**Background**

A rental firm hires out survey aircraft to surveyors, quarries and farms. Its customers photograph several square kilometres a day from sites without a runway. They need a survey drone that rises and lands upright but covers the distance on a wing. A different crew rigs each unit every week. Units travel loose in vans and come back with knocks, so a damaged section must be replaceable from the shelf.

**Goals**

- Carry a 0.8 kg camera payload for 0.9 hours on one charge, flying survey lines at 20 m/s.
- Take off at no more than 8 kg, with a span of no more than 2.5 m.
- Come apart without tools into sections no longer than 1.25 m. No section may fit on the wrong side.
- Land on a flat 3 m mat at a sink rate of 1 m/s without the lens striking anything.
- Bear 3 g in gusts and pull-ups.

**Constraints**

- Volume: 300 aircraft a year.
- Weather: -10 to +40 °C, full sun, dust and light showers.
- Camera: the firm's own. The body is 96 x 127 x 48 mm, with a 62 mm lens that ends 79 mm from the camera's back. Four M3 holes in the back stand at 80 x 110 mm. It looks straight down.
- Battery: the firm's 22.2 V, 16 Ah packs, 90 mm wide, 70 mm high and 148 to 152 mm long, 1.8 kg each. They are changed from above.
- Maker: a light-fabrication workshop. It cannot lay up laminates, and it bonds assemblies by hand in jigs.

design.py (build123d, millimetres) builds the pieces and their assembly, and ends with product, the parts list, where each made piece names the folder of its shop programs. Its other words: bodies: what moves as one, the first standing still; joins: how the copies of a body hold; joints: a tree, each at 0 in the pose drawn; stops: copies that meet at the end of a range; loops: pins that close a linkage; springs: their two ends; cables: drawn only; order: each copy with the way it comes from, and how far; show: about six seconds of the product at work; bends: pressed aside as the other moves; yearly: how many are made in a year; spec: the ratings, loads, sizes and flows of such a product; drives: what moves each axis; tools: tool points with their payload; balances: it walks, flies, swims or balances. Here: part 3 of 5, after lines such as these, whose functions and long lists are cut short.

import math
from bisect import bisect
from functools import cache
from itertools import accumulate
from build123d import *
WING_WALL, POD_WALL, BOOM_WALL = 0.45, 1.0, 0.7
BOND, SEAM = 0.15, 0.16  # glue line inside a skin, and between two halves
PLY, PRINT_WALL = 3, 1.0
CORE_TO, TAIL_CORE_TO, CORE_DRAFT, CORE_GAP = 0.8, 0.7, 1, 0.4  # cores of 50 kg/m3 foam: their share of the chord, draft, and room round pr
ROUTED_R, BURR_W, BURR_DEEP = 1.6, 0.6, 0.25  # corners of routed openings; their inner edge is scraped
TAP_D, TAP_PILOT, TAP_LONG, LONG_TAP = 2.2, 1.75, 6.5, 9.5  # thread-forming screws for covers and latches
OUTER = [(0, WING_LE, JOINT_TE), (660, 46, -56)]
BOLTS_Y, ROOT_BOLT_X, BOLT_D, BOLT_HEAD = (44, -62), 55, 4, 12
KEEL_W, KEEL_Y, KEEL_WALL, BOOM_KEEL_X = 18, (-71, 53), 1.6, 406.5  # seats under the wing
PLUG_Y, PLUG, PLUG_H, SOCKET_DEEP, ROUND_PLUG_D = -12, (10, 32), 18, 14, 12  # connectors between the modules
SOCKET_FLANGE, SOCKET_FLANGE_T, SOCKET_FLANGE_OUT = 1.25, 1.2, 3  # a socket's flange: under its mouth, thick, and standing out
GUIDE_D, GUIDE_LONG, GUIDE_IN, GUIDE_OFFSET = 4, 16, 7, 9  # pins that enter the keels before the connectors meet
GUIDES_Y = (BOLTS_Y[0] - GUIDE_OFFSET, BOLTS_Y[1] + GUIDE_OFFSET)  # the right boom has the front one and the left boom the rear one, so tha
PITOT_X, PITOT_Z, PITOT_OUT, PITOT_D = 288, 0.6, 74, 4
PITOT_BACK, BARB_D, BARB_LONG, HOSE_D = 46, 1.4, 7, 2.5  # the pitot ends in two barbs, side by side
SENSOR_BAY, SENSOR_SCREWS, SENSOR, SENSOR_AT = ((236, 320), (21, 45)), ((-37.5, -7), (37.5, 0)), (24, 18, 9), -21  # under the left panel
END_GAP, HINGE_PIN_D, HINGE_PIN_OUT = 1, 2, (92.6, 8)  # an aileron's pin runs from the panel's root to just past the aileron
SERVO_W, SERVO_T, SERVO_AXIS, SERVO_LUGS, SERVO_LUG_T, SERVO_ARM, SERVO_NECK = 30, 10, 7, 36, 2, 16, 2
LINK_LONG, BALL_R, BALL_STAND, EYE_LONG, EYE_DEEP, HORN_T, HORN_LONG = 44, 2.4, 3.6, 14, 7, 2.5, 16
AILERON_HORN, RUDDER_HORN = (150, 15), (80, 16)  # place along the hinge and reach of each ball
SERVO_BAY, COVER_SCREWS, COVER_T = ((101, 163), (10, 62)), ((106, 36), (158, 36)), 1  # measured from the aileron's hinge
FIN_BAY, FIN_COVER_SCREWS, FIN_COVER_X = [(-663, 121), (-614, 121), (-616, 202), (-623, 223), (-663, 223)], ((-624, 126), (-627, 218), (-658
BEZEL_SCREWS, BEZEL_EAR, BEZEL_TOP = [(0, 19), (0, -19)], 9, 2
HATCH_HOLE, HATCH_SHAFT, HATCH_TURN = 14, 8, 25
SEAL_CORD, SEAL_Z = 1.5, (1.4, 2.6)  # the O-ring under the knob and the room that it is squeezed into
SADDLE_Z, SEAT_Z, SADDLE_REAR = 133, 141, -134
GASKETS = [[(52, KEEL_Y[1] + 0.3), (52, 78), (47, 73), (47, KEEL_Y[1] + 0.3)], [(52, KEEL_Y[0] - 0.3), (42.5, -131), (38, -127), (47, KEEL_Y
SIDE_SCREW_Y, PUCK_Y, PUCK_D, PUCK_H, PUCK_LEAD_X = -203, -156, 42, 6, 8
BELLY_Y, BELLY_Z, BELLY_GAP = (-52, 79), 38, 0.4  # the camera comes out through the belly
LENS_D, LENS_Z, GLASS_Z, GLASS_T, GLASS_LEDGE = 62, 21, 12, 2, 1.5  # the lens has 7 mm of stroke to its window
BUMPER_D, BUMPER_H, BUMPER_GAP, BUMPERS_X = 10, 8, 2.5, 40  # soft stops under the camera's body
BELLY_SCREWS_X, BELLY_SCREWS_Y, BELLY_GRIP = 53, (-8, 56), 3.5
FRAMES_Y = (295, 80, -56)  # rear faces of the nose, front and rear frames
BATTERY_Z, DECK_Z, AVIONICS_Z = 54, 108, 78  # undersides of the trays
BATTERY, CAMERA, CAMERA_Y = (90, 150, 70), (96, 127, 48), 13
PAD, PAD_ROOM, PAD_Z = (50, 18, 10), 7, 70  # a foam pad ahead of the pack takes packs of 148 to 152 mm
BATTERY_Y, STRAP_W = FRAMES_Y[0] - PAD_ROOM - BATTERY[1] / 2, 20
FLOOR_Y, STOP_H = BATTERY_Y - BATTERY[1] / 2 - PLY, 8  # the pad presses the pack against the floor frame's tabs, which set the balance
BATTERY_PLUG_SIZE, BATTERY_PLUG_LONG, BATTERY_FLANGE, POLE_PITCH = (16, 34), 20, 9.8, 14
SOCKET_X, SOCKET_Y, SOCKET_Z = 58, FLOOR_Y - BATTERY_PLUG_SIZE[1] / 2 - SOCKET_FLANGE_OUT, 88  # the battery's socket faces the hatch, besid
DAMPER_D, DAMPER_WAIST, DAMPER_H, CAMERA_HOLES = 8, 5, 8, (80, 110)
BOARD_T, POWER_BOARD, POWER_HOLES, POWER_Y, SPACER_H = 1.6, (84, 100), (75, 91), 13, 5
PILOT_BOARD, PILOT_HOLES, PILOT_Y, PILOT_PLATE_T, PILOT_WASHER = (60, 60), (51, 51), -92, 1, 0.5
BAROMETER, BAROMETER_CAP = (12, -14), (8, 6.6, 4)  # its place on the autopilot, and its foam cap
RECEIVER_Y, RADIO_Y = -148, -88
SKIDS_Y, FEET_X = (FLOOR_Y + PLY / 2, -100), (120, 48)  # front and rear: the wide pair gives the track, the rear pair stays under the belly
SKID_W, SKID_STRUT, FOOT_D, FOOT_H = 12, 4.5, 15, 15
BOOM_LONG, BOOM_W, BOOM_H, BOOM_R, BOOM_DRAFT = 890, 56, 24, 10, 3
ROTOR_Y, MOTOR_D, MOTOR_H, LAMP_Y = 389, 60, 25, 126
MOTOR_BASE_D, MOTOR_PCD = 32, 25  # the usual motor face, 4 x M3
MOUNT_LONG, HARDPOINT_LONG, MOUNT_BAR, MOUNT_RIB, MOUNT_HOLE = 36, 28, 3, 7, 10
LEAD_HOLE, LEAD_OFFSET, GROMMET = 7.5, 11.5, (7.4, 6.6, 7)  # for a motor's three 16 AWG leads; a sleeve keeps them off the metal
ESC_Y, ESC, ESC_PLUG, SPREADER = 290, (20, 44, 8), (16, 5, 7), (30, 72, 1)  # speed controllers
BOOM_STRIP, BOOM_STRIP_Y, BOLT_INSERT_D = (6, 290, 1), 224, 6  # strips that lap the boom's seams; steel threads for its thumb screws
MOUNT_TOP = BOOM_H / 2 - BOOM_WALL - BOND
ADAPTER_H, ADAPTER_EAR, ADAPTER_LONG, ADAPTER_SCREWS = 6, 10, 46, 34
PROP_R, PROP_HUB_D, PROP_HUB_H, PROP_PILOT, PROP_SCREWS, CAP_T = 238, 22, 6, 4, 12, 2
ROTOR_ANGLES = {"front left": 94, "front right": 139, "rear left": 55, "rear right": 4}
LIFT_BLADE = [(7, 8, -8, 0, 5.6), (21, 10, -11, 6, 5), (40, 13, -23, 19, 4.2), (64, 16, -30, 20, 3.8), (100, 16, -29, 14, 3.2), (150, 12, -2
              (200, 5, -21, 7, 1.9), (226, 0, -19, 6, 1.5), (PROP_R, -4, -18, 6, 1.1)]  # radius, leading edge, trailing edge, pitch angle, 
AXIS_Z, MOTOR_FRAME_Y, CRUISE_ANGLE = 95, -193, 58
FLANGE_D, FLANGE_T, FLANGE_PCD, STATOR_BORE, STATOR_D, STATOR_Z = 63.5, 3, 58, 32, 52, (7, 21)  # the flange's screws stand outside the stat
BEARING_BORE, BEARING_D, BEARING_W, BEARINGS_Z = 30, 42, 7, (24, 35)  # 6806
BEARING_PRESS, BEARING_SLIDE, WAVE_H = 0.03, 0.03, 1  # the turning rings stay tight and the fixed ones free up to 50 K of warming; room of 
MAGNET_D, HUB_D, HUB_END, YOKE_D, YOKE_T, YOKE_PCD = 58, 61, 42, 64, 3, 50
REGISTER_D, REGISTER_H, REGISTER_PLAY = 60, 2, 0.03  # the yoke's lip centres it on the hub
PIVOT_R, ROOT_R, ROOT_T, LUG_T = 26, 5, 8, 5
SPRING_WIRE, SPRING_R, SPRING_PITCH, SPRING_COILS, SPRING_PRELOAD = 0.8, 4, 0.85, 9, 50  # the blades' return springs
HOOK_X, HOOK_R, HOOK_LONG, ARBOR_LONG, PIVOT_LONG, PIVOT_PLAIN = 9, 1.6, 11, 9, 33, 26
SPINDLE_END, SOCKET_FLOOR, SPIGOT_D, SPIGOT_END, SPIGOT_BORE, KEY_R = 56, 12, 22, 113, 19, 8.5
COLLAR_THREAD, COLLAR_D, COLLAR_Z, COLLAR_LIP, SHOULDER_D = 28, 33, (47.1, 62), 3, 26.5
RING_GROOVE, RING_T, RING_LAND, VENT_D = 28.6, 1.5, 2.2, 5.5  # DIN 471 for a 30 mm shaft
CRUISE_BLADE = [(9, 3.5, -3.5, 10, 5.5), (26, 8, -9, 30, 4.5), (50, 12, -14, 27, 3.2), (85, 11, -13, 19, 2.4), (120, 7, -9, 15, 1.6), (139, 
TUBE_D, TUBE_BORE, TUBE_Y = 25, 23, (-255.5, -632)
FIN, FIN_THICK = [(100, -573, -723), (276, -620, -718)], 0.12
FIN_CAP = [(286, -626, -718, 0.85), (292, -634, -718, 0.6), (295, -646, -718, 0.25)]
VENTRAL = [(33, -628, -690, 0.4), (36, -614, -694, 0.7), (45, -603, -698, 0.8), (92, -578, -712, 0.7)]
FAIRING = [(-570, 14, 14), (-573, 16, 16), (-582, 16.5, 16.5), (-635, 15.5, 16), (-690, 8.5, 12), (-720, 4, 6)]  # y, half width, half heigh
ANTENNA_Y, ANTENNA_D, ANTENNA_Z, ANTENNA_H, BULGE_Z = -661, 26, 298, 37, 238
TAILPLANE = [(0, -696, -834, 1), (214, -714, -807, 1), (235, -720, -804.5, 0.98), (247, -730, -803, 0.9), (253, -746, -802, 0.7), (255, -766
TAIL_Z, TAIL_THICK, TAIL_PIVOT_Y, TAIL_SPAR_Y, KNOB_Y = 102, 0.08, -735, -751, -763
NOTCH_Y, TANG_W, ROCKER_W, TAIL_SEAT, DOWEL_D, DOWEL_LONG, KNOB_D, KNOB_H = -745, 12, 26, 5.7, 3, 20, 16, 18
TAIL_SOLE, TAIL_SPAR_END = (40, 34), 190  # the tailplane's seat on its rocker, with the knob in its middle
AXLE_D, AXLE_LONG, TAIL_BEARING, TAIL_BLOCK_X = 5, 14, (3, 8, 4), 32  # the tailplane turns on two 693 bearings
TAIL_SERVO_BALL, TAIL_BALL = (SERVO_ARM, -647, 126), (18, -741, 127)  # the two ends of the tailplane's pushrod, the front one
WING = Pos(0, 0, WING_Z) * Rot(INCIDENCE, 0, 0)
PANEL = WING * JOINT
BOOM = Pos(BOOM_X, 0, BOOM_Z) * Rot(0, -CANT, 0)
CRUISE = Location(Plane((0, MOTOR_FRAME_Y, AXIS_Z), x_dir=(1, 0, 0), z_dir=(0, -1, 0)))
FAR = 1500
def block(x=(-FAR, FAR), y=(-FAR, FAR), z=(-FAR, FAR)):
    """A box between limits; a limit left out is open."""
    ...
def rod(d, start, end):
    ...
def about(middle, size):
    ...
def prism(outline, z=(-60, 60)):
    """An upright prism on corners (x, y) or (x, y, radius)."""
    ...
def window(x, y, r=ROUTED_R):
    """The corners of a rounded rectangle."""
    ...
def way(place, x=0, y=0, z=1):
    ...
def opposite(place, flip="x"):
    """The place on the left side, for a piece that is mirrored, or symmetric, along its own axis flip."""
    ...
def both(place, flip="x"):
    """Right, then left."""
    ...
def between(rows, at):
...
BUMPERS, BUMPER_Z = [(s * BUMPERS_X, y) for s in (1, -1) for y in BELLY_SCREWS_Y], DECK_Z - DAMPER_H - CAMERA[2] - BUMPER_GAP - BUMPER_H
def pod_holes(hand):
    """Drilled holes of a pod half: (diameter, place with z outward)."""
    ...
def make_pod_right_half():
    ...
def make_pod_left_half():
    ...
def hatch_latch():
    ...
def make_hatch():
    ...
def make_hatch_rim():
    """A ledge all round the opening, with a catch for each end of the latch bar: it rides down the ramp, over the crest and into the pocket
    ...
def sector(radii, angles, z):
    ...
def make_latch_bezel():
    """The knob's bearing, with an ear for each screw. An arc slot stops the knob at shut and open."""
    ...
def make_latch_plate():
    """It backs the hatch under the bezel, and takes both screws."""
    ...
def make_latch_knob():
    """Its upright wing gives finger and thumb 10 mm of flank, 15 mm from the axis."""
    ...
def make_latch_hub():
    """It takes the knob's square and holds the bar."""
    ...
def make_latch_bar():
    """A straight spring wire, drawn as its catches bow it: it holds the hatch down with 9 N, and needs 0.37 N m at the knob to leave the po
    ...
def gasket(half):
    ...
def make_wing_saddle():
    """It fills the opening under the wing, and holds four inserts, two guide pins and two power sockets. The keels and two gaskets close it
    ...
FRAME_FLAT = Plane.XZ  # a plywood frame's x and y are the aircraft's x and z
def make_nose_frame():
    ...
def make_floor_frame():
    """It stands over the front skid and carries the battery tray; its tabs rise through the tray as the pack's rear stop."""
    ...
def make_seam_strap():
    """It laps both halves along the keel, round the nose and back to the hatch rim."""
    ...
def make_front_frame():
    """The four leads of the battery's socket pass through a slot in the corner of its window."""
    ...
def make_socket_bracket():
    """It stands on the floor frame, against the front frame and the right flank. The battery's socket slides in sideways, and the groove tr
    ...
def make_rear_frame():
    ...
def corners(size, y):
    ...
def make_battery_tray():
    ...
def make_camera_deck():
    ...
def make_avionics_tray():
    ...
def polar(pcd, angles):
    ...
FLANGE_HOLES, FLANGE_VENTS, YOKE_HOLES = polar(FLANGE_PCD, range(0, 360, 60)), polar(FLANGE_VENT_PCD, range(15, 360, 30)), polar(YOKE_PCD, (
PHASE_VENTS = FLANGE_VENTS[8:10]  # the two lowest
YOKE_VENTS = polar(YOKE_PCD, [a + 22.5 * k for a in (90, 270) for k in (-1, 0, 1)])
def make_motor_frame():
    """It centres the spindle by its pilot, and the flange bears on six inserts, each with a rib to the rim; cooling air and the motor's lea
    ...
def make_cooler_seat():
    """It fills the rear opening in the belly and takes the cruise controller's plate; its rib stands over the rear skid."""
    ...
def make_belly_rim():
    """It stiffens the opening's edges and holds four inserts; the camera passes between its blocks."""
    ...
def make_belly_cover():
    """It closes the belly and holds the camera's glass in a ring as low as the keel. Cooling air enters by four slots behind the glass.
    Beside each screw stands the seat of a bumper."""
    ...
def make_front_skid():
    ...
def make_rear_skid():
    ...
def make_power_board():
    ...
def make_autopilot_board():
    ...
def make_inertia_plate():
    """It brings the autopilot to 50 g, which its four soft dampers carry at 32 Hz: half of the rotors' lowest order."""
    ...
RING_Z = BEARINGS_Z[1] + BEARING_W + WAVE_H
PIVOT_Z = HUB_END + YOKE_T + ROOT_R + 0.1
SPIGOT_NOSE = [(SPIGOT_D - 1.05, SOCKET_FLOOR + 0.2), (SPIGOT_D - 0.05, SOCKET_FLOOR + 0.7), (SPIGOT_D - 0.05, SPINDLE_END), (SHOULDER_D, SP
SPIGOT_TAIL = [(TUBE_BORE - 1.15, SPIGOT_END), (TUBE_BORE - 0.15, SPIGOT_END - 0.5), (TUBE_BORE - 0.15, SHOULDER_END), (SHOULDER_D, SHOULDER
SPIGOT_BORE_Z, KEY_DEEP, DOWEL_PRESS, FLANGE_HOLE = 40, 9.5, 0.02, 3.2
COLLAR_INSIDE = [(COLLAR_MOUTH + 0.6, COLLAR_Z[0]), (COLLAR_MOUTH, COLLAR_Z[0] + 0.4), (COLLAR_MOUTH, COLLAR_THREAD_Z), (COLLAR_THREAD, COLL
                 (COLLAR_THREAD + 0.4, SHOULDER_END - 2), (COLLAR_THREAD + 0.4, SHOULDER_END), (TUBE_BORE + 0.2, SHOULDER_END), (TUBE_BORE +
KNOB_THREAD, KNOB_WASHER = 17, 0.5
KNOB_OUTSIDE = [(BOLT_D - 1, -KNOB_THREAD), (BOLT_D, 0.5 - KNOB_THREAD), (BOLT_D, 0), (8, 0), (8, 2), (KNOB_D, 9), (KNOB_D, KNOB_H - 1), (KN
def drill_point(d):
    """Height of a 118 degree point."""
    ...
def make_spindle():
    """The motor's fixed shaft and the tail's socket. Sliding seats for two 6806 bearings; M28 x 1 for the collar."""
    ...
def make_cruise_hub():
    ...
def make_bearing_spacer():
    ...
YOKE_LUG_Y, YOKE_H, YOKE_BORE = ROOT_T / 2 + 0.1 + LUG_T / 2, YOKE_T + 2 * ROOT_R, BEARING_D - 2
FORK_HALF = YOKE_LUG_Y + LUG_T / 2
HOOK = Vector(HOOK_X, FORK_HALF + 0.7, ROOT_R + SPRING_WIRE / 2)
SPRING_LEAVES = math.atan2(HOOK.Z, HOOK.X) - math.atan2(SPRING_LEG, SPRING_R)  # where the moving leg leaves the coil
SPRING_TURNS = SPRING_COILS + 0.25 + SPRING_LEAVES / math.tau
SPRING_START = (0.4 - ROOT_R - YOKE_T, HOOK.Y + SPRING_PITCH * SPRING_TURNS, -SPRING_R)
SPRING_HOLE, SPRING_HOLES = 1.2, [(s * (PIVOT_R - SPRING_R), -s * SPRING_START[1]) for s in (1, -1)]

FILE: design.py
def make_blade_yoke():
    """Two forks on a plate that closes the bearing seat; its lip fits the hub's step. The plate is each blade's stop, folded and open."""
    with BuildPart() as yoke:
        with BuildSketch():
            Circle(YOKE_D / 2)
            Circle(YOKE_BORE / 2, mode=Mode.SUBTRACT)
            with Locations(*YOKE_HOLES):
                Circle(1.7, mode=Mode.SUBTRACT)
            with Locations(*YOKE_VENTS):
                Circle(VENT_D / 2, mode=Mode.SUBTRACT)
            with Locations(*SPRING_HOLES):
                Circle(SPRING_HOLE / 2, mode=Mode.SUBTRACT)
        extrude(amount=YOKE_T)
        with BuildSketch():
            Circle(YOKE_D / 2)
            Circle(REGISTER_D / 2, mode=Mode.SUBTRACT)
        extrude(amount=-REGISTER_H)
        with BuildSketch():
            with GridLocations(2 * PIVOT_R, 2 * YOKE_LUG_Y, 2, 2):
                RectangleRounded(2 * ROOT_R - 1, LUG_T, 1)
        extrude(amount=YOKE_H)
        z = PIVOT_Z - HUB_END
        add([rod(3.1, (s * PIVOT_R, -12, z), (s * PIVOT_R, 12, z)) for s in (1, -1)], mode=Mode.SUBTRACT)
    return yoke.part


def make_blade_spring():
    """It folds the blade when the motor stops, so that the lower one cannot hang down and strike the ground: 15 N mm folded, 43 open."""
    leaves = Vector(SPRING_R * math.cos(SPRING_LEAVES), HOOK.Y, SPRING_R * math.sin(SPRING_LEAVES))
    with BuildPart() as spring:
        with BuildLine() as leg:
            FilletPolyline(leaves, HOOK, HOOK - Vector(0, HOOK_LONG, 0), radius=HOOK_R)
        with BuildSketch(Plane(leaves, z_dir=HOOK - leaves)):
            Circle(SPRING_WIRE / 2 - 0.01)
        sweep(path=leg.line)
        with BuildSketch(Plane.XZ.offset(SPRING_WIRE / 2 - HOOK.Y)):
            Circle(SPRING_R + SPRING_WIRE / 2)
            Circle(SPRING_R - SPRING_WIRE / 2, mode=Mode.SUBTRACT)
        extrude(amount=-SPRING_PITCH * SPRING_TURNS - SPRING_WIRE)
        add(rod(SPRING_WIRE - 0.02, SPRING_START, (0, *SPRING_START[1:])))
    return spring.part


def make_tail_spigot():
    with BuildPart() as spigot:
        cone = drill_point(SPIGOT_BORE) - drill_point(ROUND_PLUG_D + 0.2)
        add(turned([*SPIGOT_NOSE, *SPIGOT_TAIL[-2::-1], (SPIGOT_BORE, SPIGOT_END), (SPIGOT_BORE, SPIGOT_BORE_Z), (ROUND_PLUG_D + 0.2, SPIGOT_BORE_Z - cone), (ROUND_PLUG_D + 0.2, SPIGOT_NOSE[0][1])]))
        floor = SPIGOT_NOSE[0][1] + KEY_DEEP
        add(Pos(0, KEY_R, 0) * turned([(0, 0), (DOWEL_D + 0.1, 0), (DOWEL_D + 0.1, floor), (0, floor + drill_point(DOWEL_D + 0.1))]), mode=Mode.SUBTRACT)
    return spigot.part


def make_tail_collar():
    """Knurled; captive between the spigot's shoulder and the tube."""
    z0, z1 = COLLAR_Z
    with BuildPart() as collar:
        add(turned([*COLLAR_INSIDE, (COLLAR_D, z1), (COLLAR_D, z0 + 0.5), (COLLAR_D - 1, z0)]))
    return collar.part


# ---------------------------------------------------------------- tail

PIVOT = Pos(0, TAIL_PIVOT_Y, TAIL_Z)
TAIL_HORN = Location(Plane((TAIL_BALL[0] - BALL_STAND - HORN_T / 2, *TAIL_BALL[1:]), x_dir=(0, -1, 0), z_dir=(1, 0, 0)))
FIN_COVER_PLACES = [Location(Plane((FIN_COVER_X, y, z), z_dir=(1, 0, 0))) for y, z in FIN_COVER_SCREWS]

RUDDER_WIRE = (-10, RUDDER_LONG + 20)
TAIL_SEAT_D = TAIL_BEARING[1] + 0.05  # reamed in line, with room for retaining compound


def fin_bay(more=0):
    bay = prism([(y, z, 4) for y, z in FIN_BAY], (0, 30))
    return SIDE_VIEW * (grown(bay, more) if more else bay)


def make_fin():
    """Fin, ventral fin, tube socket, antenna mast and the tailplane's tang in one hollow piece."""
    socket_end, mast = TUBE_Y[1], Pos(0, ANTENNA_Y, 0)
    bulge = lambda d, top: mast * turned([(0, top), (d, top), (d, BULGE_Z + 16), (0.8 * d, BULGE_Z + 7 + (ANTENNA_D - d) / 2), (0.4 * d, BULGE_Z + 1.5 + (ANTENNA_D - d) / 2), (0, BULGE_Z + (ANTENNA_D - d) / 2)])
    along_tube = lambda d, y0, y1: rod(d, (0, y0, AXIS_Z), (0, y1, AXIS_Z))
    (rudder_posts, rudder_pilots), (tail_posts, tail_pilots) = lug_posts(CASES[1], -1), lug_posts(CASES[2], 1)
    kept = [along_tube(TUBE_D + 3, 0, socket_end - 2), *rudder_posts, *tail_posts, *(p * rod(5.5, (0, 0, -20), (0, 0, -4)) for p in FIN_COVER_PLACES)]
    rooms = [fin_blade(PRINT_WALL, 0.85) & RUDDER_HINGE * block(y=(8, FAR)) & block(z=(AXIS_Z + 7, FIN[1][0] - 1)), Solid.make_loft([fin_foil(s, PRINT_WALL, 0.84) for s in VENTRAL[2:]], ruled=True),
             fairing(1.5, FAIRING[2:5]), bulge(ANTENNA_D - 2 * PRINT_WALL - 0.4, ANTENNA_Z - 10)]
    with BuildPart() as fin:
        add(Solid.make_loft([fin_foil(s) for s in FIN + FIN_CAP], ruled=True))
        add([fairing(), Solid.make_loft([fin_foil(s) for s in VENTRAL], ruled=True), bulge(ANTENNA_D, ANTENNA_Z)])
        with BuildSketch(Plane.YZ):
            Polygon((-705, AXIS_Z - 5), (-705, AXIS_Z + 5), (-722, AXIS_Z + 5), (TAIL_PIVOT_Y, TAIL_Z + 3), (TAIL_PIVOT_Y, TAIL_Z - 4), (-720, AXIS_Z - 5), align=None)
            with Locations((TAIL_PIVOT_Y, TAIL_Z)):
                Circle(4.5)
                Circle(AXLE_D / 2 + 0.05, mode=Mode.SUBTRACT)
        extrude(amount=TANG_W / 2 + 0.1, both=True)
        for room in rooms:
            add(room.cut(*kept), mode=Mode.SUBTRACT)
        add([along_tube(TUBE_D + 0.2, 0, socket_end), along_tube(TUBE_BORE - 1, 0, socket_end - 5), mast * rod(10.2, (0, 0, ANTENNA_Z - 15), (0, 0, ANTENNA_Z))], mode=Mode.SUBTRACT)
        add(fin_bay() - block((0, FIN_COVER_X - 4)), mode=Mode.SUBTRACT)
        add([*rudder_pilots, *tail_pilots, *(p * rod(TAP_PILOT, (0, 0, 0), (0, 0, -LONG_TAP - 1.5)) for p in FIN_COVER_PLACES)], mode=Mode.SUBTRACT)
        add(RUDDER_HINGE * block((-END_GAP, RUDDER_LONG + END_GAP), (-80, RUDDER_ENDS[0][1] + 0.7)), mode=Mode.SUBTRACT)
        add(RUDDER_HINGE * rod(HINGE_PIN_D + 0.1, (RUDDER_WIRE[0], 0, 0), (RUDDER_WIRE[1] + 20, 0, 0)), mode=Mode.SUBTRACT)
    return fin.part


def make_fin_cover():
    with BuildPart() as cover:
        add(fin_blade() & fin_bay(-0.3))
        add([fin_blade(PRINT_WALL), block((-FAR, FIN_COVER_X - 3.8))], mode=Mode.SUBTRACT)
        add([p * rod(6, (0, 0, -4), (0, 0, 0)) for p in FIN_COVER_PLACES])
        add([p * rod(TAP_D + 0.2, (0, 0, -5), (0, 0, 1)) for p in FIN_COVER_PLACES], mode=Mode.SUBTRACT)
        add([servo * block(about(HORN_T / 2, HORN_T + 1.6), about(0, 25), (-20, 0)) for servo in (RUDDER_SERVO, TAIL_SERVO)], mode=Mode.SUBTRACT)
    return cover.part


def make_rudder():
    return control_surface(RUDDER_ENDS, RUDDER_HORN, -1)


def make_tail_rocker():
    """It turns on a ball bearing each side of the fin's tang, and comes off by two screws. The tailplane slides up its tongue, which is as wide as the tailplane's sole, and under its top plate."""
    back, knob, half = NOTCH_Y - TAIL_PIVOT_Y + 0.4, KNOB_Y - TAIL_PIVOT_Y, ROCKER_W / 2
    horn, wide, end = PIVOT.inverse() * TAIL_HORN, TAIL_SOLE[0] / 2, knob - TAIL_SOLE[1] / 2 - 3
    with BuildPart() as rocker:
        add(prism([(-half, 7), (-half, back + 1), (1 - half, back), (half - 1, back), (half, back + 1), (half, 7)], (-TAIL_SEAT - 1, TAIL_SEAT + 0.5)))
        add(block(about(0, AXLE_LONG + 0.4), (-6.5, 8), (-FAR, TAIL_SEAT + 0.1)), mode=Mode.SUBTRACT)
        add(prism(window((-ROCKER_W / 2 - 1, 22), (back, 8.2), 1.5), (TAIL_SEAT + 0.1, TAIL_SEAT + 2)))
        add(prism([(-half, -4), (-wide, back - 1), (-wide, end, 3), (wide, end, 3), (wide, back - 1), (half, -4)], (-TAIL_SEAT - 6.5, -TAIL_SEAT)))
        add(SIDE_VIEW * prism([(end + 3, -TAIL_SEAT), (end - 1, -TAIL_SEAT), (end - 1, -TAIL_SEAT - 2)]), mode=Mode.SUBTRACT)
        add(SIDE_VIEW * prism([(knob - 6, -TAIL_SEAT - 6.5), (end - 1, -TAIL_SEAT - 3.5), (end - 1, -TAIL_SEAT - 6.5)]), mode=Mode.SUBTRACT)
        add(horn * block((-14.1, -0.5), (HORN_LONG - 4, HORN_LONG + 2), about(0, HORN_T + 3)))
        add([horn * horn_slot(), rod(TAIL_SEAT_D, (-20, 0, 0), (20, 0, 0)), rod(5, (0, knob, -20), (0, knob, 0))], mode=Mode.SUBTRACT)
        add([funnel(TAIL_SEAT_D, (s * half, 0, 0), (-s, 0, 0)) for s in (1, -1)], mode=Mode.SUBTRACT)
    return rocker.part


def tailplane_openings(side):
    """side: 1 the upper skin, -1 the lower one."""
    notch, front, back = ROCKER_W / 2 + 0.6, TAILPLANE[0][1] + 6, NOTCH_Y - 0.6
    if side > 0:
        return [("notch for the rocker", prism(window((-notch, notch), (back, front)))), ("hole for the knob's boss", hole(11, 0, KNOB_Y))]
    wide, (rear, ahead) = TAIL_SOLE[0] / 2 + 0.6, about(KNOB_Y, TAIL_SOLE[1] + 1.2)
    half = [(wide, rear, ROUTED_R), (wide, ahead, ROUTED_R), (notch, ahead, ROUTED_R), (notch, front, ROUTED_R)]
    return [("notch for the rocker and the sole", prism(half + [(-x, y, r) for x, y, r in half[::-1]]))]


def make_tailplane_skin():
    return skin(tailplane_half(), tailplane_half, WING_WALL, half_space(1), tailplane_openings(1))


def make_tailplane_lower_skin():
    """It comes from the upper skin's tool, and is turned over."""
    return skin(tailplane_half(), tailplane_half, WING_WALL, half_space(1), tailplane_openings(-1))


TAIL_ROWS, TAIL_SECTION = [row[:3] for row in TAILPLANE[:2]], dict(thick=TAIL_THICK, camber=0)


def make_tailplane_block():
    """Its sole passes through the lower skin. Under the knob's 300 N it stays shut on the rocker up to 2 N m, in pitch and in roll."""
    rows, (wide, long) = stretch(TAIL_ROWS, 0, TAIL_BLOCK_X), TAIL_SOLE
    with BuildPart() as core:
        add(panel([(-rows[1][0], *rows[1][1:]), *rows], WING_WALL + BOND, to=0.66, **TAIL_SECTION))
        add(block(y=(TAIL_PIVOT_Y + 16, FAR)), mode=Mode.SUBTRACT)
        add([prism(window(about(0, wide), about(KNOB_Y, long), 2), (-TAIL_SEAT, 0)), rod(10, (0, KNOB_Y, 0), (0, KNOB_Y, TAIL_SEAT))])
        add(SIDE_VIEW * prism([(KNOB_Y + long / 2 + 1, -TAIL_SEAT), (KNOB_Y + long / 2 + 1, 1 - TAIL_SEAT), (KNOB_Y + long / 2 - 0.5, -TAIL_SEAT)]), mode=Mode.SUBTRACT)
        add([prism(window(about(0, ROCKER_W + 0.3), (NOTCH_Y, 0), 0.3)), hole(BOLT_D + 0.4, 0, KNOB_Y)], mode=Mode.SUBTRACT)
        add([prism(window(about(s * 11, 8), about(KNOB_Y - 2, 20), 2), (-TAIL_SEAT, 2)) for s in (1, -1)], mode=Mode.SUBTRACT)
        add([prism(window(about(s * (TAIL_BLOCK_X - 9), 12), about(TAIL_PIVOT_Y + 3, 20), 2)) for s in (1, -1)], mode=Mode.SUBTRACT)
        add(block(y=about(TAIL_SPAR_Y, PLY + 0.2), z=(0, FAR)), mode=Mode.SUBTRACT)
    return core.part


def make_tailplane_spar():
    rows = [(share_x * TAIL_SPAR_END, *between(TAIL_ROWS, abs(share_x) * TAIL_SPAR_END)[1:]) for share_x in (-1, -0.5, 0, 0.5, 1)]
    with BuildPart() as spar:
        with BuildSketch():
            Polygon(*web_outline(rows, TAIL_SPAR_Y, WING_WALL + BOND, **TAIL_SECTION), align=None)
            with Locations((0, 0.1)):
                Rectangle(2 * TAIL_BLOCK_X + 0.4, 20, align=(Align.CENTER, Align.MAX), mode=Mode.SUBTRACT)
        extrude(amount=PLY / 2, both=True)
    return spar.part


def make_tailplane_core():
    """It straddles the spar and backs both skins. One piece serves both sides."""
    root, tip, faces, nose = TAIL_BLOCK_X + CORE_GAP, TAIL_ROWS[1][0] - 1, about(TAIL_SPAR_Y, PLY + 2 * BOND), TAIL_ROWS[0][1]
    plan = [on_chord(TAIL_ROWS, root, TAIL_CORE_TO), on_chord(TAIL_ROWS, tip, TAIL_CORE_TO), (tip, nose), (root, nose), (root, faces[1]), *((TAIL_SPAR_END + CORE_GAP, y) for y in faces[::-1]), (root, faces[0])]
    return foam_core(plan, panel(TAIL_ROWS, WING_WALL + BOND, to=0.8, **TAIL_SECTION))


def make_tailplane_knob():
    with BuildPart() as knob:
        add(turned([(0, -KNOB_THREAD), *KNOB_OUTSIDE, (0, KNOB_H)]))
    return knob.part


# ---------------------------------------------------------------- bought parts

@cache
def screw(d, long, head_d, head_h, domed=False, key=0.0):
    with BuildPart() as part:
        top = [(head_d, 0.2 * head_h), (0.8 * head_d, 0.7 * head_h), (0.45 * head_d, head_h)] if domed else [(head_d, 0.9 * head_h), (0.9 * head_d, head_h)]
        add(turned([(0, -long), (0.77 * d, -long), (d, 0.12 * d - long), (d, 0), (head_d, 0), *top, (0, head_h)]))
        if key:
            with BuildSketch(Plane.XY.offset(head_h)):
                RegularPolygon(key / 2, 6, major_radius=False)
            extrude(amount=-0.55 * head_h, mode=Mode.SUBTRACT)
    return part.part


def cap_screw(d, long):
    """ISO 4762."""
    return screw(d, long, {2: 3.8, 3: 5.5}[d], d, key=d - 0.5)


def button_screw(long, d=3):
    """ISO 7380."""
    return screw(d, long, 1.9 * d, 0.55 * d, True, (d + 1) / 2)


@cache
def thumb_screw(long):
    with BuildPart() as part:
        add(screw(BOLT_D, long, BOLT_HEAD, 3))
        with BuildSketch(Plane.XY.offset(2.5)):
            Circle(BOLT_HEAD / 2 - 0.8)
            Circle(BOLT_HEAD / 2 - 2.3, mode=Mode.SUBTRACT)
            with Locations((0, 1)):
                Rectangle(BOLT_HEAD, BOLT_HEAD, align=(Align.CENTER, Align.MIN), mode=Mode.SUBTRACT)
            SlotOverall(BOLT_HEAD - 2, 3)
        extrude(amount=2.2)
    return part.part


@cache
def tapping_screw(d, long):
    with BuildPart() as part:
        add(turned([(0, -long), (0.2 * d, -long), (d, 0.8 * d - long), (d, 0), (1.9 * d, 0), (1.9 * d, 0.48 * d), (1.27 * d, 0.83 * d), (0, 0.83 * d)]))
        with Locations((0, 0, 0.83 * d)), PolarLocations(0, 2, 0, 180):
            Box(d, 0.22 * d, 0.8 * d, mode=Mode.SUBTRACT)
    return part.part


@cache
def ring(outside, bore, z0, z1):
    """Tubes, spacers, washers, inserts and bearing rings."""
    with BuildPart() as part:
        with BuildSketch(Plane.XY.offset(z0)):
            Circle(outside / 2)
            if bore:
                Circle(bore / 2, mode=Mode.SUBTRACT)
        extrude(amount=z1 - z0)
    return part.part


@cache
def bearing_rings(bore, outside, wide):
    """Inner ring, and outer ring with its sunken shields."""
    middle, land = bore + 0.32 * (outside - bore), outside - 0.3 * (outside - bore)
    return ring(middle, bore, 0, wide), turned([(land, 0), (outside, 0), (outside, wide), (land, wide), (land, wide - 0.3), (middle + 0.2, wide - 0.3), (middle + 0.2, 0.3), (land, 0.3)])


@cache
def dowel(d, long):
    return turned([(0, 0), (0.8 * d, 0), (d, 0.1 * d), (d, long - 0.1 * d), (0.8 * d, long), (0, long)])


@cache
def nut(d=3, flats=5.5, high=None):
    """ISO 4032, or ISO 10511 if its collar's height is given."""
    with BuildPart() as part:
        with BuildSketch():
            RegularPolygon(flats / 2, 6, major_radius=False)
        extrude(amount=0.8 * d)
        if high:
            Cylinder(0.47 * flats, high, align=(Align.CENTER, Align.CENTER, Align.MIN))
        Hole(d / 2, 10)
    return part.part


def o_ring(bore):
    with BuildPart() as seal:
        Torus((bore + SEAL_CORD) / 2, SEAL_CORD / 2)
    return seal.part


@cache
def case(wide, long, high, r=2):
    with BuildPart() as part:
        with BuildSketch():
            RectangleRounded(wide, long, r)
        extrude(amount=high)
        chamfer(part.edges().group_by(Axis.Z)[-1], r / 3)
    return part.part


def wound_stator(bore, outside, z, teeth):
    """Laminated teeth, each with its coil."""
    with BuildPart() as stator:
        add(ring(bore + 6, bore, *z))
        with Locations((0, 0, sum(z) / 2)):
            with PolarLocations((bore + outside) / 4 + 0.7, teeth):
                Box((outside - bore) / 2 - 3.6, math.pi * (bore + 8) / teeth * 0.85, z[1] - z[0])
            with PolarLocations(outside / 2 - 1, teeth):
                Box(1.6, math.pi * outside / teeth * 0.78, z[1] - z[0] - 3)
    return stator.part


def magnet_ring(outside, bore, z, poles):
    with BuildPart() as rotor:
        add(ring(outside, outside - 2, *z))
        with Locations((0, 0, sum(z) / 2)), PolarLocations((outside - 1.6 + bore) / 4, poles):
            Box((outside - 1.6 - bore) / 2, math.pi * bore / poles * 0.8, z[1] - z[0])
    return rotor.part


def make_lift_motor_base():
    with BuildPart() as base:
        add(turned([(9, 0), (MOTOR_BASE_D, 0), (MOTOR_BASE_D, 5.5), (20, 5.5), (20, 7), (18, 7), (18, 19), (9, 19), (9, 15), (7.5, 15), (7.5, 6), (9, 6)]))
        with Locations(*MOTOR_HOLES):
            Hole(1.5, 6)
    return base.part


def make_lift_motor_stator():
    return wound_stator(18, 53, (7, 18), 18)


def make_lift_motor_bell():
    """Magnet ring, spoked top and shaft."""
    with BuildPart() as bell:
        add(magnet_ring(MOTOR_D, 54, (5, 19), 24))
        add(turned([(0, 20), (MOTOR_D - 4, 20), (MOTOR_D - 2, 18.5), (MOTOR_D, 18.5), (MOTOR_D, 21), (MOTOR_D - 8, 23), (40, MOTOR_H), (0, MOTOR_H)]))
        add([sector((20.5, 27), (a + 8, a + 52), (19.5, 26)) for a in range(30, 390, 60)], mode=Mode.SUBTRACT)
        add(turned([(0, 0.8), (5.6, 0.8), (5.6, 1.95), (PROP_PILOT, 1.95), (PROP_PILOT, 19.05), (5.6, 19.05), (5.6, 21), (PROP_PILOT, 21), (PROP_PILOT, MOTOR_H + ADAPTER_H + 5), (0, MOTOR_H + ADAPTER_H + 5)]))
        add([rod(3, (0, s * ADAPTER_SCREWS / 2, 19.5), (0, s * ADAPTER_SCREWS / 2, 26)) for s in (1, -1)], mode=Mode.SUBTRACT)
    return bell.part


@cache
def make_anticlockwise_propeller():
    """It turns anticlockwise, seen from above."""
    with BuildPart() as propeller:
        Cylinder(PROP_HUB_D / 2, PROP_HUB_H)
        add([Rot(0, 0, a) * blade(LIFT_BLADE) for a in (0, 180)])
        Hole(PROP_PILOT / 2 + 0.03, 10)
        with GridLocations(PROP_SCREWS, 0, 2, 1):
            Hole(1.55, 10)
    return propeller.part


def make_clockwise_propeller():
    return make_anticlockwise_propeller().mirror(Plane.XZ)


def make_cruise_blade():
    """Its root has one square heel, which meets the yoke when it is folded."""
    with BuildPart() as folding:
        add(block((-ROOT_R, 13), about(0, ROOT_T), about(0, 2 * ROOT_R)))
        fillet(folding.edges().filter_by(Axis.Y).group_by(Axis.X)[0].sort_by(Axis.Z)[-1], ROOT_R - 0.01)
        chamfer(folding.edges().filter_by(Axis.Y).group_by(Axis.X)[-1], 2)
        add(blade(CRUISE_BLADE))
        add(rod(3.1, (0, -9, 0), (0, 9, 0)), mode=Mode.SUBTRACT)
    return folding.part


def make_retaining_ring():
    """DIN 471, with its two lugs."""
    with BuildPart() as clip:
        add([sector((RING_GROOVE / 2, RING_GROOVE / 2 + wide), angles, (0, RING_T)) for wide, angles in ((3, (6, 354)), (5, (6, 22)), (5, (338, 354)))])
        with Locations(*polar(RING_GROOVE + 5, (14, -14))):
            Hole(1, 5)
    return clip.part


def make_wave_spring(outside=34.5, thick=0.3, into=0.1):
    """It preloads both bearings through their inner rings, and is drawn a little into what it presses."""
    waves = [(outside * (k / 16 - 0.625), (WAVE_H + 2 * into - thick) * math.cos(math.pi * (k - 10) / 8) ** 2 - into) for k in range(21)]
    with BuildPart() as washer:
        with BuildSketch(Plane.XZ):
            with BuildLine():
                lower, upper = (Spline(*((x, z + up) for x, z in waves)) for up in (0, thick))
                for end in (0, 1):
                    Line(lower @ end, upper @ end)
            make_face()
        extrude(amount=outside, both=True)
        add(ring(outside, BEARING_BORE + 0.2, -1, WAVE_H + 1), mode=Mode.INTERSECT)
    return washer.part


@cache
def make_speed_controller():
    """A keyed socket in each end: supply and throttle in one, the motor's phases in the other."""
    with BuildPart() as unit_case:
        add(case(*ESC))
        add([place * prism(plug_nose((ESC_PLUG[2], ESC_PLUG[0]), 0.1, 1), (-5.1, 1)) for place in ESC_PORTS], mode=Mode.SUBTRACT)
    return unit_case.part


def make_controller_plug():
    """Its crimped contacts clip into the shell after the leads have been threaded."""
    wide, long, high = ESC_PLUG
    with BuildPart() as plug:
        add([block(about(0, high), about(0, wide), (0.05, long)), prism(plug_nose((high, wide), 0.05, 1), (-5, 1))])
    return plug.part


def make_servo_plug(more=0):
    """Keyed by one cut corner; it goes into the back of the case."""
    back, y, z = -SERVO_NECK - SERVO_W, about(-16, 8 + more), about(0, 3 + more)
    with BuildPart() as plug:
        add(SIDE_VIEW * prism([(y[0], z[0]), (y[1], z[0]), (y[1], z[1] - 1), (y[1] - 1, z[1]), (y[0], z[1])], (back - 1, back + 5 + more)))
    return plug.part


def make_servo_case():
    """Its shaft is the x axis; the lugs lie in its middle plane."""
    with BuildPart() as servo:
        add(block((-SERVO_NECK - SERVO_W, -SERVO_NECK), (SERVO_AXIS - SERVO_W, SERVO_AXIS), about(0, SERVO_T)))
        fillet(servo.edges().filter_by(Axis.X), 1.5)
        with BuildSketch():
            with Locations((LUGS[0][0], SERVO_AXIS - SERVO_W / 2)):
                SlotOverall(SERVO_LUGS + 6, 7, rotation=90)
            with Locations(*LUGS):
                Circle(TAP_D / 2 + 0.1, mode=Mode.SUBTRACT)
        extrude(amount=SERVO_LUG_T / 2, both=True)
        add([rod(5.1, (0, 0, 0), (-SERVO_NECK - 6, 0, 0)), make_servo_plug(0.1)], mode=Mode.SUBTRACT)
    return servo.part


def make_servo_output():
    """Splined shaft and arm; the arm's hole is tapped M2."""
    with BuildPart() as output:
        with BuildSketch(Plane.YZ):
            Polygon((-4, 0), (-2.5, -SERVO_ARM), (2.5, -SERVO_ARM), (4, 0), align=None)
            Circle(4.2)
            with Locations((0, -SERVO_ARM)):
                Circle(2.7)
                Circle(1, mode=Mode.SUBTRACT)
        extrude(amount=HORN_T)
        add([rod(7, (0, 0, 0), (0.1 - SERVO_NECK, 0, 0)), rod(5, (0, 0, 0), (-SERVO_NECK - 5.9, 0, 0))])
    return output.part


def make_link_ball():
    """It stands on its cone, and is screwed down through its middle."""
    with BuildPart() as ball:
        Sphere(BALL_R)
        add(turned([(0, -BALL_STAND), (4.4, -BALL_STAND), (3, -2.2), (3, 1.9), (0, 1.9)]))
        add([block(z=(1.9, 9)), hole(2.05, 0, 0)], mode=Mode.SUBTRACT)
    return ball.part


def make_link_eye():
    """Its shank runs along +x, tapped M2."""
    with BuildPart() as eye:
        Cylinder(BALL_R + 1.2, 2.4)
        add([block((0, 6), about(0, 3.4), about(0, 2.2)), rod(4.2, (5.5, 0, 0), (EYE_LONG, 0, 0))])
        Sphere(BALL_R + 0.03, mode=Mode.SUBTRACT)
        add(rod(2, (EYE_LONG - EYE_DEEP - 0.8, 0, 0), (EYE_LONG, 0, 0)), mode=Mode.SUBTRACT)
    return eye.part


@cache
def make_power_socket(size=PLUG, flange=SOCKET_FLANGE):
    """Its mouth is at z = 0, keyed by two cut corners and chamfered; it is held by its flange."""
    with BuildPart() as socket:
        add([block(about(0, size[0]), about(0, size[1]), (-SOCKET_DEEP, 0)), block(*(about(0, side + 2 * SOCKET_FLANGE_OUT) for side in size), (-flange - SOCKET_FLANGE_T, -flange))])
        add([prism(plug_nose(size, 0.1), (-6.2, 1)), nose_taper(size, (0.1, -0.8), (1, 0.1))], mode=Mode.SUBTRACT)
    return socket.part


def plug_nose(size, more, wall=2):
    x, y = size[0] / 2 - wall + more, size[1] / 2 - wall + more
    return [(-x, -y), (x, -y), (x, y - wall), (x - wall, y), (wall - x, y), (-x, y - wall)]


def nose_taper(size, *levels):
    """A lead-in between two levels (more, z)."""
    return Solid.make_loft([Wire.make_polygon([(x, y, z) for x, y in plug_nose(size, more)]) for more, z in levels], ruled=True)


@cache
def make_power_plug(size=PLUG, long=PLUG_H):
    with BuildPart() as plug:
        add([block(about(0, size[0]), about(0, size[1]), (0.1, long)), prism(plug_nose(size, 0), (-5.3, 1)), nose_taper(size, (-0.7, -6), (0, -5.3))])
    return plug.part


def make_round_socket():
    with BuildPart() as socket:
        add(rod(ROUND_PLUG_D, (0, 0, -12), (0, 0, 0)))
        add(rod(8.2, (0, 0, -6.2), (0, 0, 1)) - block(y=(3.3, 9)), mode=Mode.SUBTRACT)
    return socket.part


def make_round_plug():
    with BuildPart() as plug:
        add([rod(ROUND_PLUG_D, (0, 0, 0.2), (0, 0, 10)), rod(8, (0, 0, -6), (0, 0, 1)) - block(y=(3.2, 9))])
    return plug.part


def make_wing_latch():
    """Base, lever and loop of a draw latch, shut."""
    with BuildPart() as latch:
        add([prism(window((-20.5, -2), about(0, 15), 1.5), (0, 1)), Pos(-7.8, 0, 0.5) * case(11.5, 9, 4, 1.5)])
        add(prism(window((-9, 7.6), about(0, 13.4), 2), (1.6, 3)) - prism(window((-7.5, 6.05), about(0, 10.4), 0.6)))
        add([hole(TAP_D + 0.2, x, y) for x, y in LATCH_SCREWS], mode=Mode.SUBTRACT)
    return latch.part


def make_latch_keeper():
    with BuildPart() as keeper:
        add([prism(window((3, 15.5), about(0, 15), 1.5), (0, 1)), block((3, 6), about(0, 7), (0, 4))])
        add([hole(TAP_D + 0.2, x, y) for x, y in KEEPER_SCREWS], mode=Mode.SUBTRACT)
    return keeper.part


def make_pitot():
    long = between(OUTER, PITOT_X)[1] + PITOT_OUT - PITOT_BACK
    with BuildPart() as pitot:
        add(turned([(0, 0), (PITOT_D, 0), (PITOT_D, long - 12), (PITOT_D + 1, long - 11), (PITOT_D + 1, long - 3), (2.5, long), (1.5, long), (1.5, 1), (0, 1)]))
        add([rod(BARB_D, (x, 0, 0), (x, 0, -BARB_LONG)) for x in about(0, HOSE_D)])
    return pitot.part


def make_barometer_cap():
    """Open-cell foam keeps draught and light off the barometer. It is stuck on by its rim, after the board has been varnished."""
    with BuildPart() as cap:
        Box(*BAROMETER_CAP, align=(Align.CENTER, Align.CENTER, Align.MIN))
        Box(3.4, 5.2, 2.4, mode=Mode.SUBTRACT)
    return cap.part


def make_camera():
    """It hangs by four M3 holes in its back, at z = 0, and looks down. Its card and USB socket face the front frame's window, and are reached through the hatch."""
    lens_end = LENS_Z - (DECK_Z - DAMPER_H)
    with BuildPart() as camera:
        add(Pos(0, 0, -CAMERA[2]) * case(*CAMERA, 4))
        add(turned([(0, -1), (LENS_D, -1), (LENS_D, lens_end + 2), (LENS_D - 4, lens_end), (LENS_D - 16, lens_end), (LENS_D - 24, lens_end + 5), (0, lens_end + 4)]))
        with Locations(*corners(CAMERA_HOLES, 0)):
            Hole(1.5, 8)
        add([block(about(x, wide), about(CAMERA[1] / 2, 12), about(-14, high)) for x, wide, high in ((-20, 25, 3), (20, 9, 3.4))], mode=Mode.SUBTRACT)
    return camera.part


def make_damper():
    """A silicone bobbin: an M3 stud below, an M3 hole on top."""
    flank = [(DAMPER_D, 1.5), (DAMPER_WAIST, 3), (DAMPER_WAIST, DAMPER_H - 3), (DAMPER_D, DAMPER_H - 1.5)]
    return turned([(0, -6), (3, -6), (3, 0), (DAMPER_D, 0), *flank, (DAMPER_D, DAMPER_H), (3, DAMPER_H), (3, DAMPER_H - 4), (0, DAMPER_H - 4)])


def make_battery_strap():
    high = BATTERY[2] + PLY
    with BuildPart() as strap:
        with BuildSketch(Plane.XZ):
            RectangleRounded(BATTERY[0] + 2.1, high + 2, 1.1)
            Rectangle(BATTERY[0] + 0.1, high, mode=Mode.SUBTRACT)
        extrude(amount=STRAP_W / 2, both=True)
        add(block(about(0, 12), about(0, STRAP_W + 5), (high / 2 + 0.2, high / 2 + 3.5)))
    return strap.part


def make_navigation_antenna():
    """A hexagonal puck on a foam pad that follows the pod."""
    with BuildPart() as puck:
        with BuildSketch(Plane.XY.offset(-4)):
            RegularPolygon(PUCK_D / 2, 6, rotation=30)
            fillet(vertices(), 4)
        extrude(amount=PUCK_H + 4)
        chamfer(puck.edges().group_by(Axis.Z)[-1], 1.5)
        add(pod_top(PUCK_Y).inverse() * pod_body(-0.1), mode=Mode.SUBTRACT)
    return puck.part


def make_survey_antenna():
    return turned([(0, -10), (10, -10), (10, 0), (ANTENNA_D, 0), (ANTENNA_D, 3), (ANTENNA_D - 1.5, 5), (ANTENNA_D - 2, ANTENNA_H - 1.5), (ANTENNA_D - 5, ANTENNA_H), (0, ANTENNA_H)])


def make_lamp():
    with BuildPart() as lamp:
        add([turned([(0, 0), (3.8, 0), (3.8, 1), (3, 1), (3, 3.7), (2.1, 4.7), (0, 5.2)]), block(about(0, 3), about(0, 0.5), (-4, 0))])
    return lamp.part


def make_foot():
    """A rubber buffer with an M4 stud."""
    return turned([(0, 6), (BOLT_D, 6), (BOLT_D, 0), (FOOT_D, 0), (FOOT_D, 1.5 - FOOT_H), (FOOT_D - 3, -FOOT_H), (0, -FOOT_H)])


# ---------------------------------------------------------------- places of the copies

PANELS, BOOMS = both(PANEL), both(BOOM)
ALONG_X, ALONG_Y = Rot(0, 90, 0), Rot(-90, 0, 0)  # turn a piece's z
FLIP = Rot(180, 0, 0)
# Rotors, anticlockwise first: name, boom, end of the boom
ROTORS = [("front left", 1, 1), ("rear right", 0, -1), ("front right", 0, 1), ("rear left", 1, -1)]
MOUNTS = [BOOMS[side] * Pos(0, end * ROTOR_Y, 0) for _, side, end in ROTORS]
MOTORS = [mount * Pos(0, 0, MOUNT_TOP) for mount in MOUNTS]
BELLS = [motor * Rot(0, 0, ROTOR_ANGLES[name]) for motor, (name, *_) in zip(MOTORS, ROTORS)]
ADAPTERS = [bell * Pos(0, 0, MOTOR_H) for bell in BELLS]
CAPS = [adapter * Pos(0, 0, ADAPTER_H + PROP_HUB_H) for adapter in ADAPTERS]
SPREADERS = [BOOMS[side] * Pos(0, end * ESC_Y, -BOOM_H / 2) for _, side, end in ROTORS] + [COOLER]
CONTROLLERS = [spreader * Pos(0, 0, SPREADER[2]) for spreader in SPREADERS]
HUB = CRUISE * Rot(0, 0, CRUISE_ANGLE)
BLADES = [HUB * Rot(0, 0, a) * Location(Plane((PIVOT_R, 0, PIVOT_Z), x_dir=(0, 0, 1), z_dir=(1, 0, 0))) for a in (0, 180)]
BLADE_PINS = [b * Pos(0, FORK_HALF + ARBOR_LONG, 0) * ALONG_Y for b in BLADES]
SEATS = [Pos(s * ROOT_BOLT_X, 0, SEAT_Z) for s in (1, -1)] + [boom * Pos(0, 0, BOOM_H / 2) for boom in BOOMS]
GUIDES = [seat * Pos(0, y, -GUIDE_IN) for seat, y in zip(SEATS, (GUIDES_Y[0], GUIDES_Y[0], *GUIDES_Y))]
HARDPOINTS = [boom * Pos(0, y, 0) * Rot(0, 0, turn) for boom in BOOMS for y, turn in zip(BOLTS_Y, (0, 180))]
STRIP_X = BOOM_W / 2 - BOOM_WALL - BOND - BOOM_STRIP[0] / 2 * math.tan(math.radians(BOOM_DRAFT)) - BOOM_STRIP[2] / 2
GROMMETS = [motor * Pos(0, -end * LEAD_OFFSET, 0) for motor, (*_, end) in zip(MOTORS, ROTORS)] + [CRUISE * Pos(x, y, FLANGE_T) for x, y in PHASE_VENTS]
FEET = [Pos(s * x, y, FOOT_H) for x, y in zip(FEET_X, SKIDS_Y) for s in (1, -1)]
BATTERY_PLUG = Pos(SOCKET_X, SOCKET_Y, SOCKET_Z)
ROUND_PLUGS = [*both(PANEL * WING_PLUG), CRUISE * Pos(0, 0, SOCKET_FLOOR)]
LATCHES = both(WING * LATCH, "y")
HATCH_LATCH = hatch_latch()
POWER_Z, PILOT_Z = DECK_Z + PLY + SPACER_H, AVIONICS_Z + PLY + DAMPER_H + PILOT_PLATE_T + PILOT_WASHER

CAMERA_DAMPERS = [Pos(x, y, DECK_Z - DAMPER_H) for x, y in corners(CAMERA_HOLES, CAMERA_Y)]
PILOT_DAMPERS = [Pos(x, y, AVIONICS_Z + PLY) for x, y in corners(PILOT_HOLES, PILOT_Y)]

# Control linkages: right aileron, left aileron, rudder, tailplane
SURFACES = ["right aileron", "left aileron", "rudder", "tailplane"]
HINGES = [*both(PANEL * AILERON_HINGE), RUDDER_HINGE, PIVOT]
OUTPUTS = [*both(PANEL * AILERON_SERVO, "y"), RUDDER_SERVO, TAIL_SERVO]
SERVOS = [*both(PANEL * CASES[0], "z"), CASES[1], CASES[2]]
HORNS = [*both(PANEL * AILERON_HINGE * horn_place(AILERON_HORN), "z"), RUDDER_HINGE * horn_place(RUDDER_HORN), TAIL_HORN]
ARM_BALLS = [output * Pos(HORN_T + BALL_STAND, 0, -SERVO_ARM) * ALONG_X for output in OUTPUTS]
HORN_BALLS = [horn * (FLIP if k == 1 else Pos()) * Pos(0, 0, HORN_T / 2 + BALL_STAND) for k, horn in enumerate(HORNS)]
BALLS = [ball for pair in zip(ARM_BALLS, HORN_BALLS) for ball in pair]


def eye_place(ball, other):
    run = (other.position - ball.position).normalized()
    return Location(Plane(ball.position, x_dir=run, z_dir=way(ball) - run * run.dot(way(ball))))


EYES = [eye_place(ball, BALLS[k ^ 1]) for k, ball in enumerate(BALLS)]
RODS = [eye * Pos(EYE_LONG - EYE_DEEP, 0, 0) * Rot(0, -90, 0) for eye in EYES[::2]]
ROD_LONG = [round((a.position - b.position).length - 2 * (EYE_LONG - EYE_DEEP)) for a, b in zip(ARM_BALLS, HORN_BALLS)]
LUG_SCREWS = [servo * Pos(x, y, 0) * (FLIP if k in (0, 3) else Pos()) * Pos(0, 0, SERVO_LUG_T / 2) for k, servo in enumerate(SERVOS) for x, y in LUGS]
COVER_PLACES = [p for hole_at in COVER_HOLES for p in both(PANEL * COVER * Pos(*hole_at, -COVER_T / 2) * FLIP)]
HINGE_PINS = both(PANEL * AILERON_HINGE * ALONG_X)
TAIL_BEARINGS = both(PIVOT * ALONG_X * Pos(0, 0, AXLE_LONG / 2))
RIBS = Location(RIB_FLAT)
PITOT = opposite(PANEL * Pos(PITOT_X, PITOT_BACK, PITOT_Z) * ALONG_Y)
AIRSPEED = opposite(PANEL * SENSOR_COVER * Pos(SENSOR_AT, 0, COVER_T / 2))
SENSOR_PLACES = [opposite(PANEL * SENSOR_COVER * Pos(x, y, -COVER_T / 2) * FLIP) for x, y in SENSOR_SCREWS]
TORQUE_X = (ROOT_BOLT_X + KEEL_W / 2 + 0.1, BOOM_KEEL_X - KEEL_W / 2 - 0.1)
WINDOW_GLASS = Pos(0, CAMERA_Y, GLASS_Z)
TUBE_Z = [MOTOR_FRAME_Y - y for y in TUBE_Y]
BOOM_TUBE_END = ROTOR_Y + MOUNT_LONG / 2


def copies(piece, places):
    return [place * piece for place in places]


def formers(stations_x):
    return [WING * Pos(s * x, 0, 0) * RIBS for x in stations_x for s in (1, -1)]


if __name__ == "__main__":
    adapter = make_propeller_adapter()
    cruise_inner, cruise_outer = bearing_rings(BEARING_BORE, BEARING_D, BEARING_W)
    tail_inner, tail_outer = bearing_rings(*TAIL_BEARING)
    assembly = Compound(children=[
        Location() * make_pod_right_half(),  # Pod right half-1
        Location() * make_pod_left_half(),  # Pod left half-1
        Location() * make_hatch(),  # Hatch-1
        Location() * make_hatch_rim(),  # Hatch rim-1
        Location() * make_seam_strap(),  # Seam strap-1
        HATCH_LATCH * make_latch_bezel(),  # Latch bezel-1
        HATCH_LATCH * make_latch_plate(),  # Latch plate-1
        *copies(tapping_screw(TAP_D, LONG_TAP), [HATCH_LATCH * Pos(x, y, BEZEL_TOP) for x, y in BEZEL_SCREWS]),  # Bezel screw
        HATCH_LATCH * make_latch_knob(),  # Latch knob-1
        HATCH_LATCH * make_latch_hub(),  # Latch hub-1
        HATCH_LATCH * make_latch_bar(),  # Latch bar-1
        HATCH_LATCH * Pos(0, 0, sum(SEAL_Z) / 2) * o_ring(HATCH_SHAFT),  # Latch seal-1
        HATCH_LATCH * Pos(0, 0, 4.5) * cap_screw(3, 16),  # Latch screw-1
        HATCH_LATCH * Pos(0, 0, -8) * ring(4, 3, -4, 0),  # Latch insert-1
        Location() * make_wing_saddle(),  # Wing saddle-1
        gasket(GASKETS[0]),  # Front gasket-1
        gasket(GASKETS[1]),  # Rear gasket-1
        *copies(dowel(GUIDE_D, GUIDE_LONG), GUIDES),  # Guide pin
        *copies(ring(5, BOLT_D, -6, 0), [seat * Pos(0, y, 0) for seat in SEATS[:2] for y in BOLTS_Y] + [Pos(0, KNOB_Y, TAIL_Z - TAIL_SEAT)] + [foot * FLIP for foot in FEET]),  # M4 insert
        Pos(0, FRAMES_Y[0], 0) * Location(FRAME_FLAT) * make_nose_frame(),  # Nose frame-1
        Pos(0, FLOOR_Y, 0) * Location(FRAME_FLAT) * make_floor_frame(),  # Floor frame-1
        Pos(0, FRAMES_Y[1], 0) * Location(FRAME_FLAT) * make_front_frame(),  # Front frame-1
        Pos(0, FRAMES_Y[2], 0) * Location(FRAME_FLAT) * make_rear_frame(),  # Rear frame-1
        Pos(0, 0, BATTERY_Z) * make_battery_tray(),  # Battery tray-1
        Pos(0, 0, DECK_Z) * make_camera_deck(),  # Camera deck-1
        Pos(0, 0, AVIONICS_Z) * make_avionics_tray(),  # Avionics tray-1
        Location() * make_motor_frame(),  # Motor frame-1
        *copies(ring(4, 3, -6, 0), [CRUISE * Pos(x, y, 0) for x, y in FLANGE_HOLES]),  # Spindle insert
        Location() * make_cooler_seat(),  # Cooler seat-1
        *copies(tapping_screw(2.9, TAP_LONG), [pod_holes(hand)[0][1] * Pos(0, 0, 0.05) for hand in (1, -1)]),  # Side screw
        Location() * make_belly_rim(),  # Belly rim-1
        *copies(ring(4, 3, -4, 0), [Pos(x, y, BELLY_Z) * FLIP for x, y in BELLY_SCREWS]),  # M3 insert
        Location() * make_belly_cover(),  # Belly cover-1
        *copies(button_screw(8), [Pos(x, y, BELLY_Z - BELLY_GRIP) * FLIP for x, y in BELLY_SCREWS]),  # Belly screw
        WINDOW_GLASS * ring(LENS_D, 0, 0, GLASS_T),  # Window glass-1
        *copies(ring(BUMPER_D, 0, 0, BUMPER_H), [Pos(x, y, BUMPER_Z) for x, y in BUMPERS]),  # Camera bumper
        Location() * make_front_skid(),  # Front skid-1
        Location() * make_rear_skid(),  # Rear skid-1
        *copies(make_foot(), FEET),  # Foot
        Pos(0, BATTERY_Y, BATTERY_Z + PLY) * case(*BATTERY, 6),  # Battery-1
        Pos(0, BATTERY_Y, BATTERY_Z + (PLY + BATTERY[2]) / 2) * make_battery_strap(),  # Battery strap-1
        Pos(0, FRAMES_Y[0], PAD_Z) * Location(FRAME_FLAT) * case(*PAD),  # Battery pad-1
        Location() * make_socket_bracket(),  # Socket bracket-1
        BATTERY_PLUG * make_power_socket(BATTERY_PLUG_SIZE, BATTERY_FLANGE),  # Battery socket-1
        BATTERY_PLUG * make_power_plug(BATTERY_PLUG_SIZE, BATTERY_PLUG_LONG),  # Battery plug-1
        Pos(0, CAMERA_Y, DECK_Z - DAMPER_H) * make_camera(),  # Camera-1
        *copies(make_damper(), CAMERA_DAMPERS),  # Camera damper
        *copies(make_damper(), PILOT_DAMPERS),  # Autopilot damper
        *copies(button_screw(6), [d * Pos(0, 0, DAMPER_H + PLY) for d in CAMERA_DAMPERS] + [Pos(x, y, PILOT_Z + BOARD_T) for x, y in corners(PILOT_HOLES, PILOT_Y)]),  # Damper screw
        Pos(0, POWER_Y, POWER_Z) * make_power_board(),  # Power board-1
        *copies(ring(6, 3.2, 0, SPACER_H), [Pos(x, y, DECK_Z + PLY) for x, y in corners(POWER_HOLES, POWER_Y)]),  # Board spacer
        *copies(button_screw(14), [Pos(x, y, POWER_Z + BOARD_T) for x, y in corners(POWER_HOLES, POWER_Y)]),  # Board screw
        *copies(nut(high=4), [Pos(x, y, DECK_Z) * FLIP for x, y in corners(POWER_HOLES, POWER_Y)]),  # Board nut
        *copies(nut(), [d * Pos(0, 0, -PLY) * FLIP for d in PILOT_DAMPERS]),  # Damper nut
        Pos(0, PILOT_Y, PILOT_Z - PILOT_WASHER - PILOT_PLATE_T) * make_inertia_plate(),  # Inertia plate-1
        *copies(ring(7, 3.2, 0, PILOT_WASHER), [Pos(x, y, PILOT_Z - PILOT_WASHER) for x, y in corners(PILOT_HOLES, PILOT_Y)]),  # Board washer
        Pos(0, PILOT_Y, PILOT_Z) * make_autopilot_board(),  # Autopilot board-1
        Pos(BAROMETER[0], PILOT_Y + BAROMETER[1], PILOT_Z + BOARD_T) * make_barometer_cap(),  # Barometer cap-1
        Pos(0, RECEIVER_Y, AVIONICS_Z + PLY) * case(46, 40, 9),  # Satellite receiver-1
        Pos(0, RADIO_Y, AVIONICS_Z) * FLIP * case(32, 52, 11),  # Telemetry radio-1
        pod_top(PUCK_Y) * make_navigation_antenna(),  # Navigation antenna-1
        *copies(make_power_socket(), [seat * Pos(0, PLUG_Y, 0) for seat in SEATS]),  # Power socket
        *copies(make_power_plug(), [seat * Pos(0, PLUG_Y, 0) for seat in SEATS]),  # Power plug
        *copies(make_round_socket(), ROUND_PLUGS),  # Signal socket
        *copies(make_round_plug(), ROUND_PLUGS),  # Signal plug

        CRUISE * make_spindle(),  # Spindle-1
        *copies(cap_screw(3, 10), [CRUISE * Pos(x, y, FLANGE_T) for x, y in FLANGE_HOLES]),  # Spindle screw
        CRUISE * Pos(0, KEY_R, 0) * dowel(DOWEL_D, DOWEL_LONG),  # Dowel-1
        CRUISE * wound_stator(STATOR_BORE, STATOR_D, STATOR_Z, 18),  # Cruise stator-1
        HUB * magnet_ring(MAGNET_D, STATOR_D + 1, STATOR_Z, 20),  # Cruise magnet ring-1
        HUB * make_cruise_hub(),  # Cruise hub-1
        *copies(cruise_inner, [CRUISE * Pos(0, 0, z) for z in BEARINGS_Z]),  # Cruise bearing inner
        *copies(cruise_outer, [HUB * Pos(0, 0, z) for z in BEARINGS_Z]),  # Cruise bearing outer
        HUB * Pos(0, 0, BEARINGS_Z[0] + BEARING_W) * make_bearing_spacer(),  # Bearing spacer-1
        CRUISE * Pos(0, 0, RING_Z - WAVE_H) * make_wave_spring(),  # Wave spring-1
        CRUISE * Pos(0, 0, RING_Z) * make_retaining_ring(),  # Retaining ring-1
        HUB * Pos(0, 0, HUB_END) * make_blade_yoke(),  # Blade yoke-1
        *copies(button_screw(10), [HUB * Pos(x, y, HUB_END + YOKE_T) for x, y in YOKE_HOLES]),  # Yoke screw
        *copies(make_cruise_blade(), BLADES),  # Cruise blade
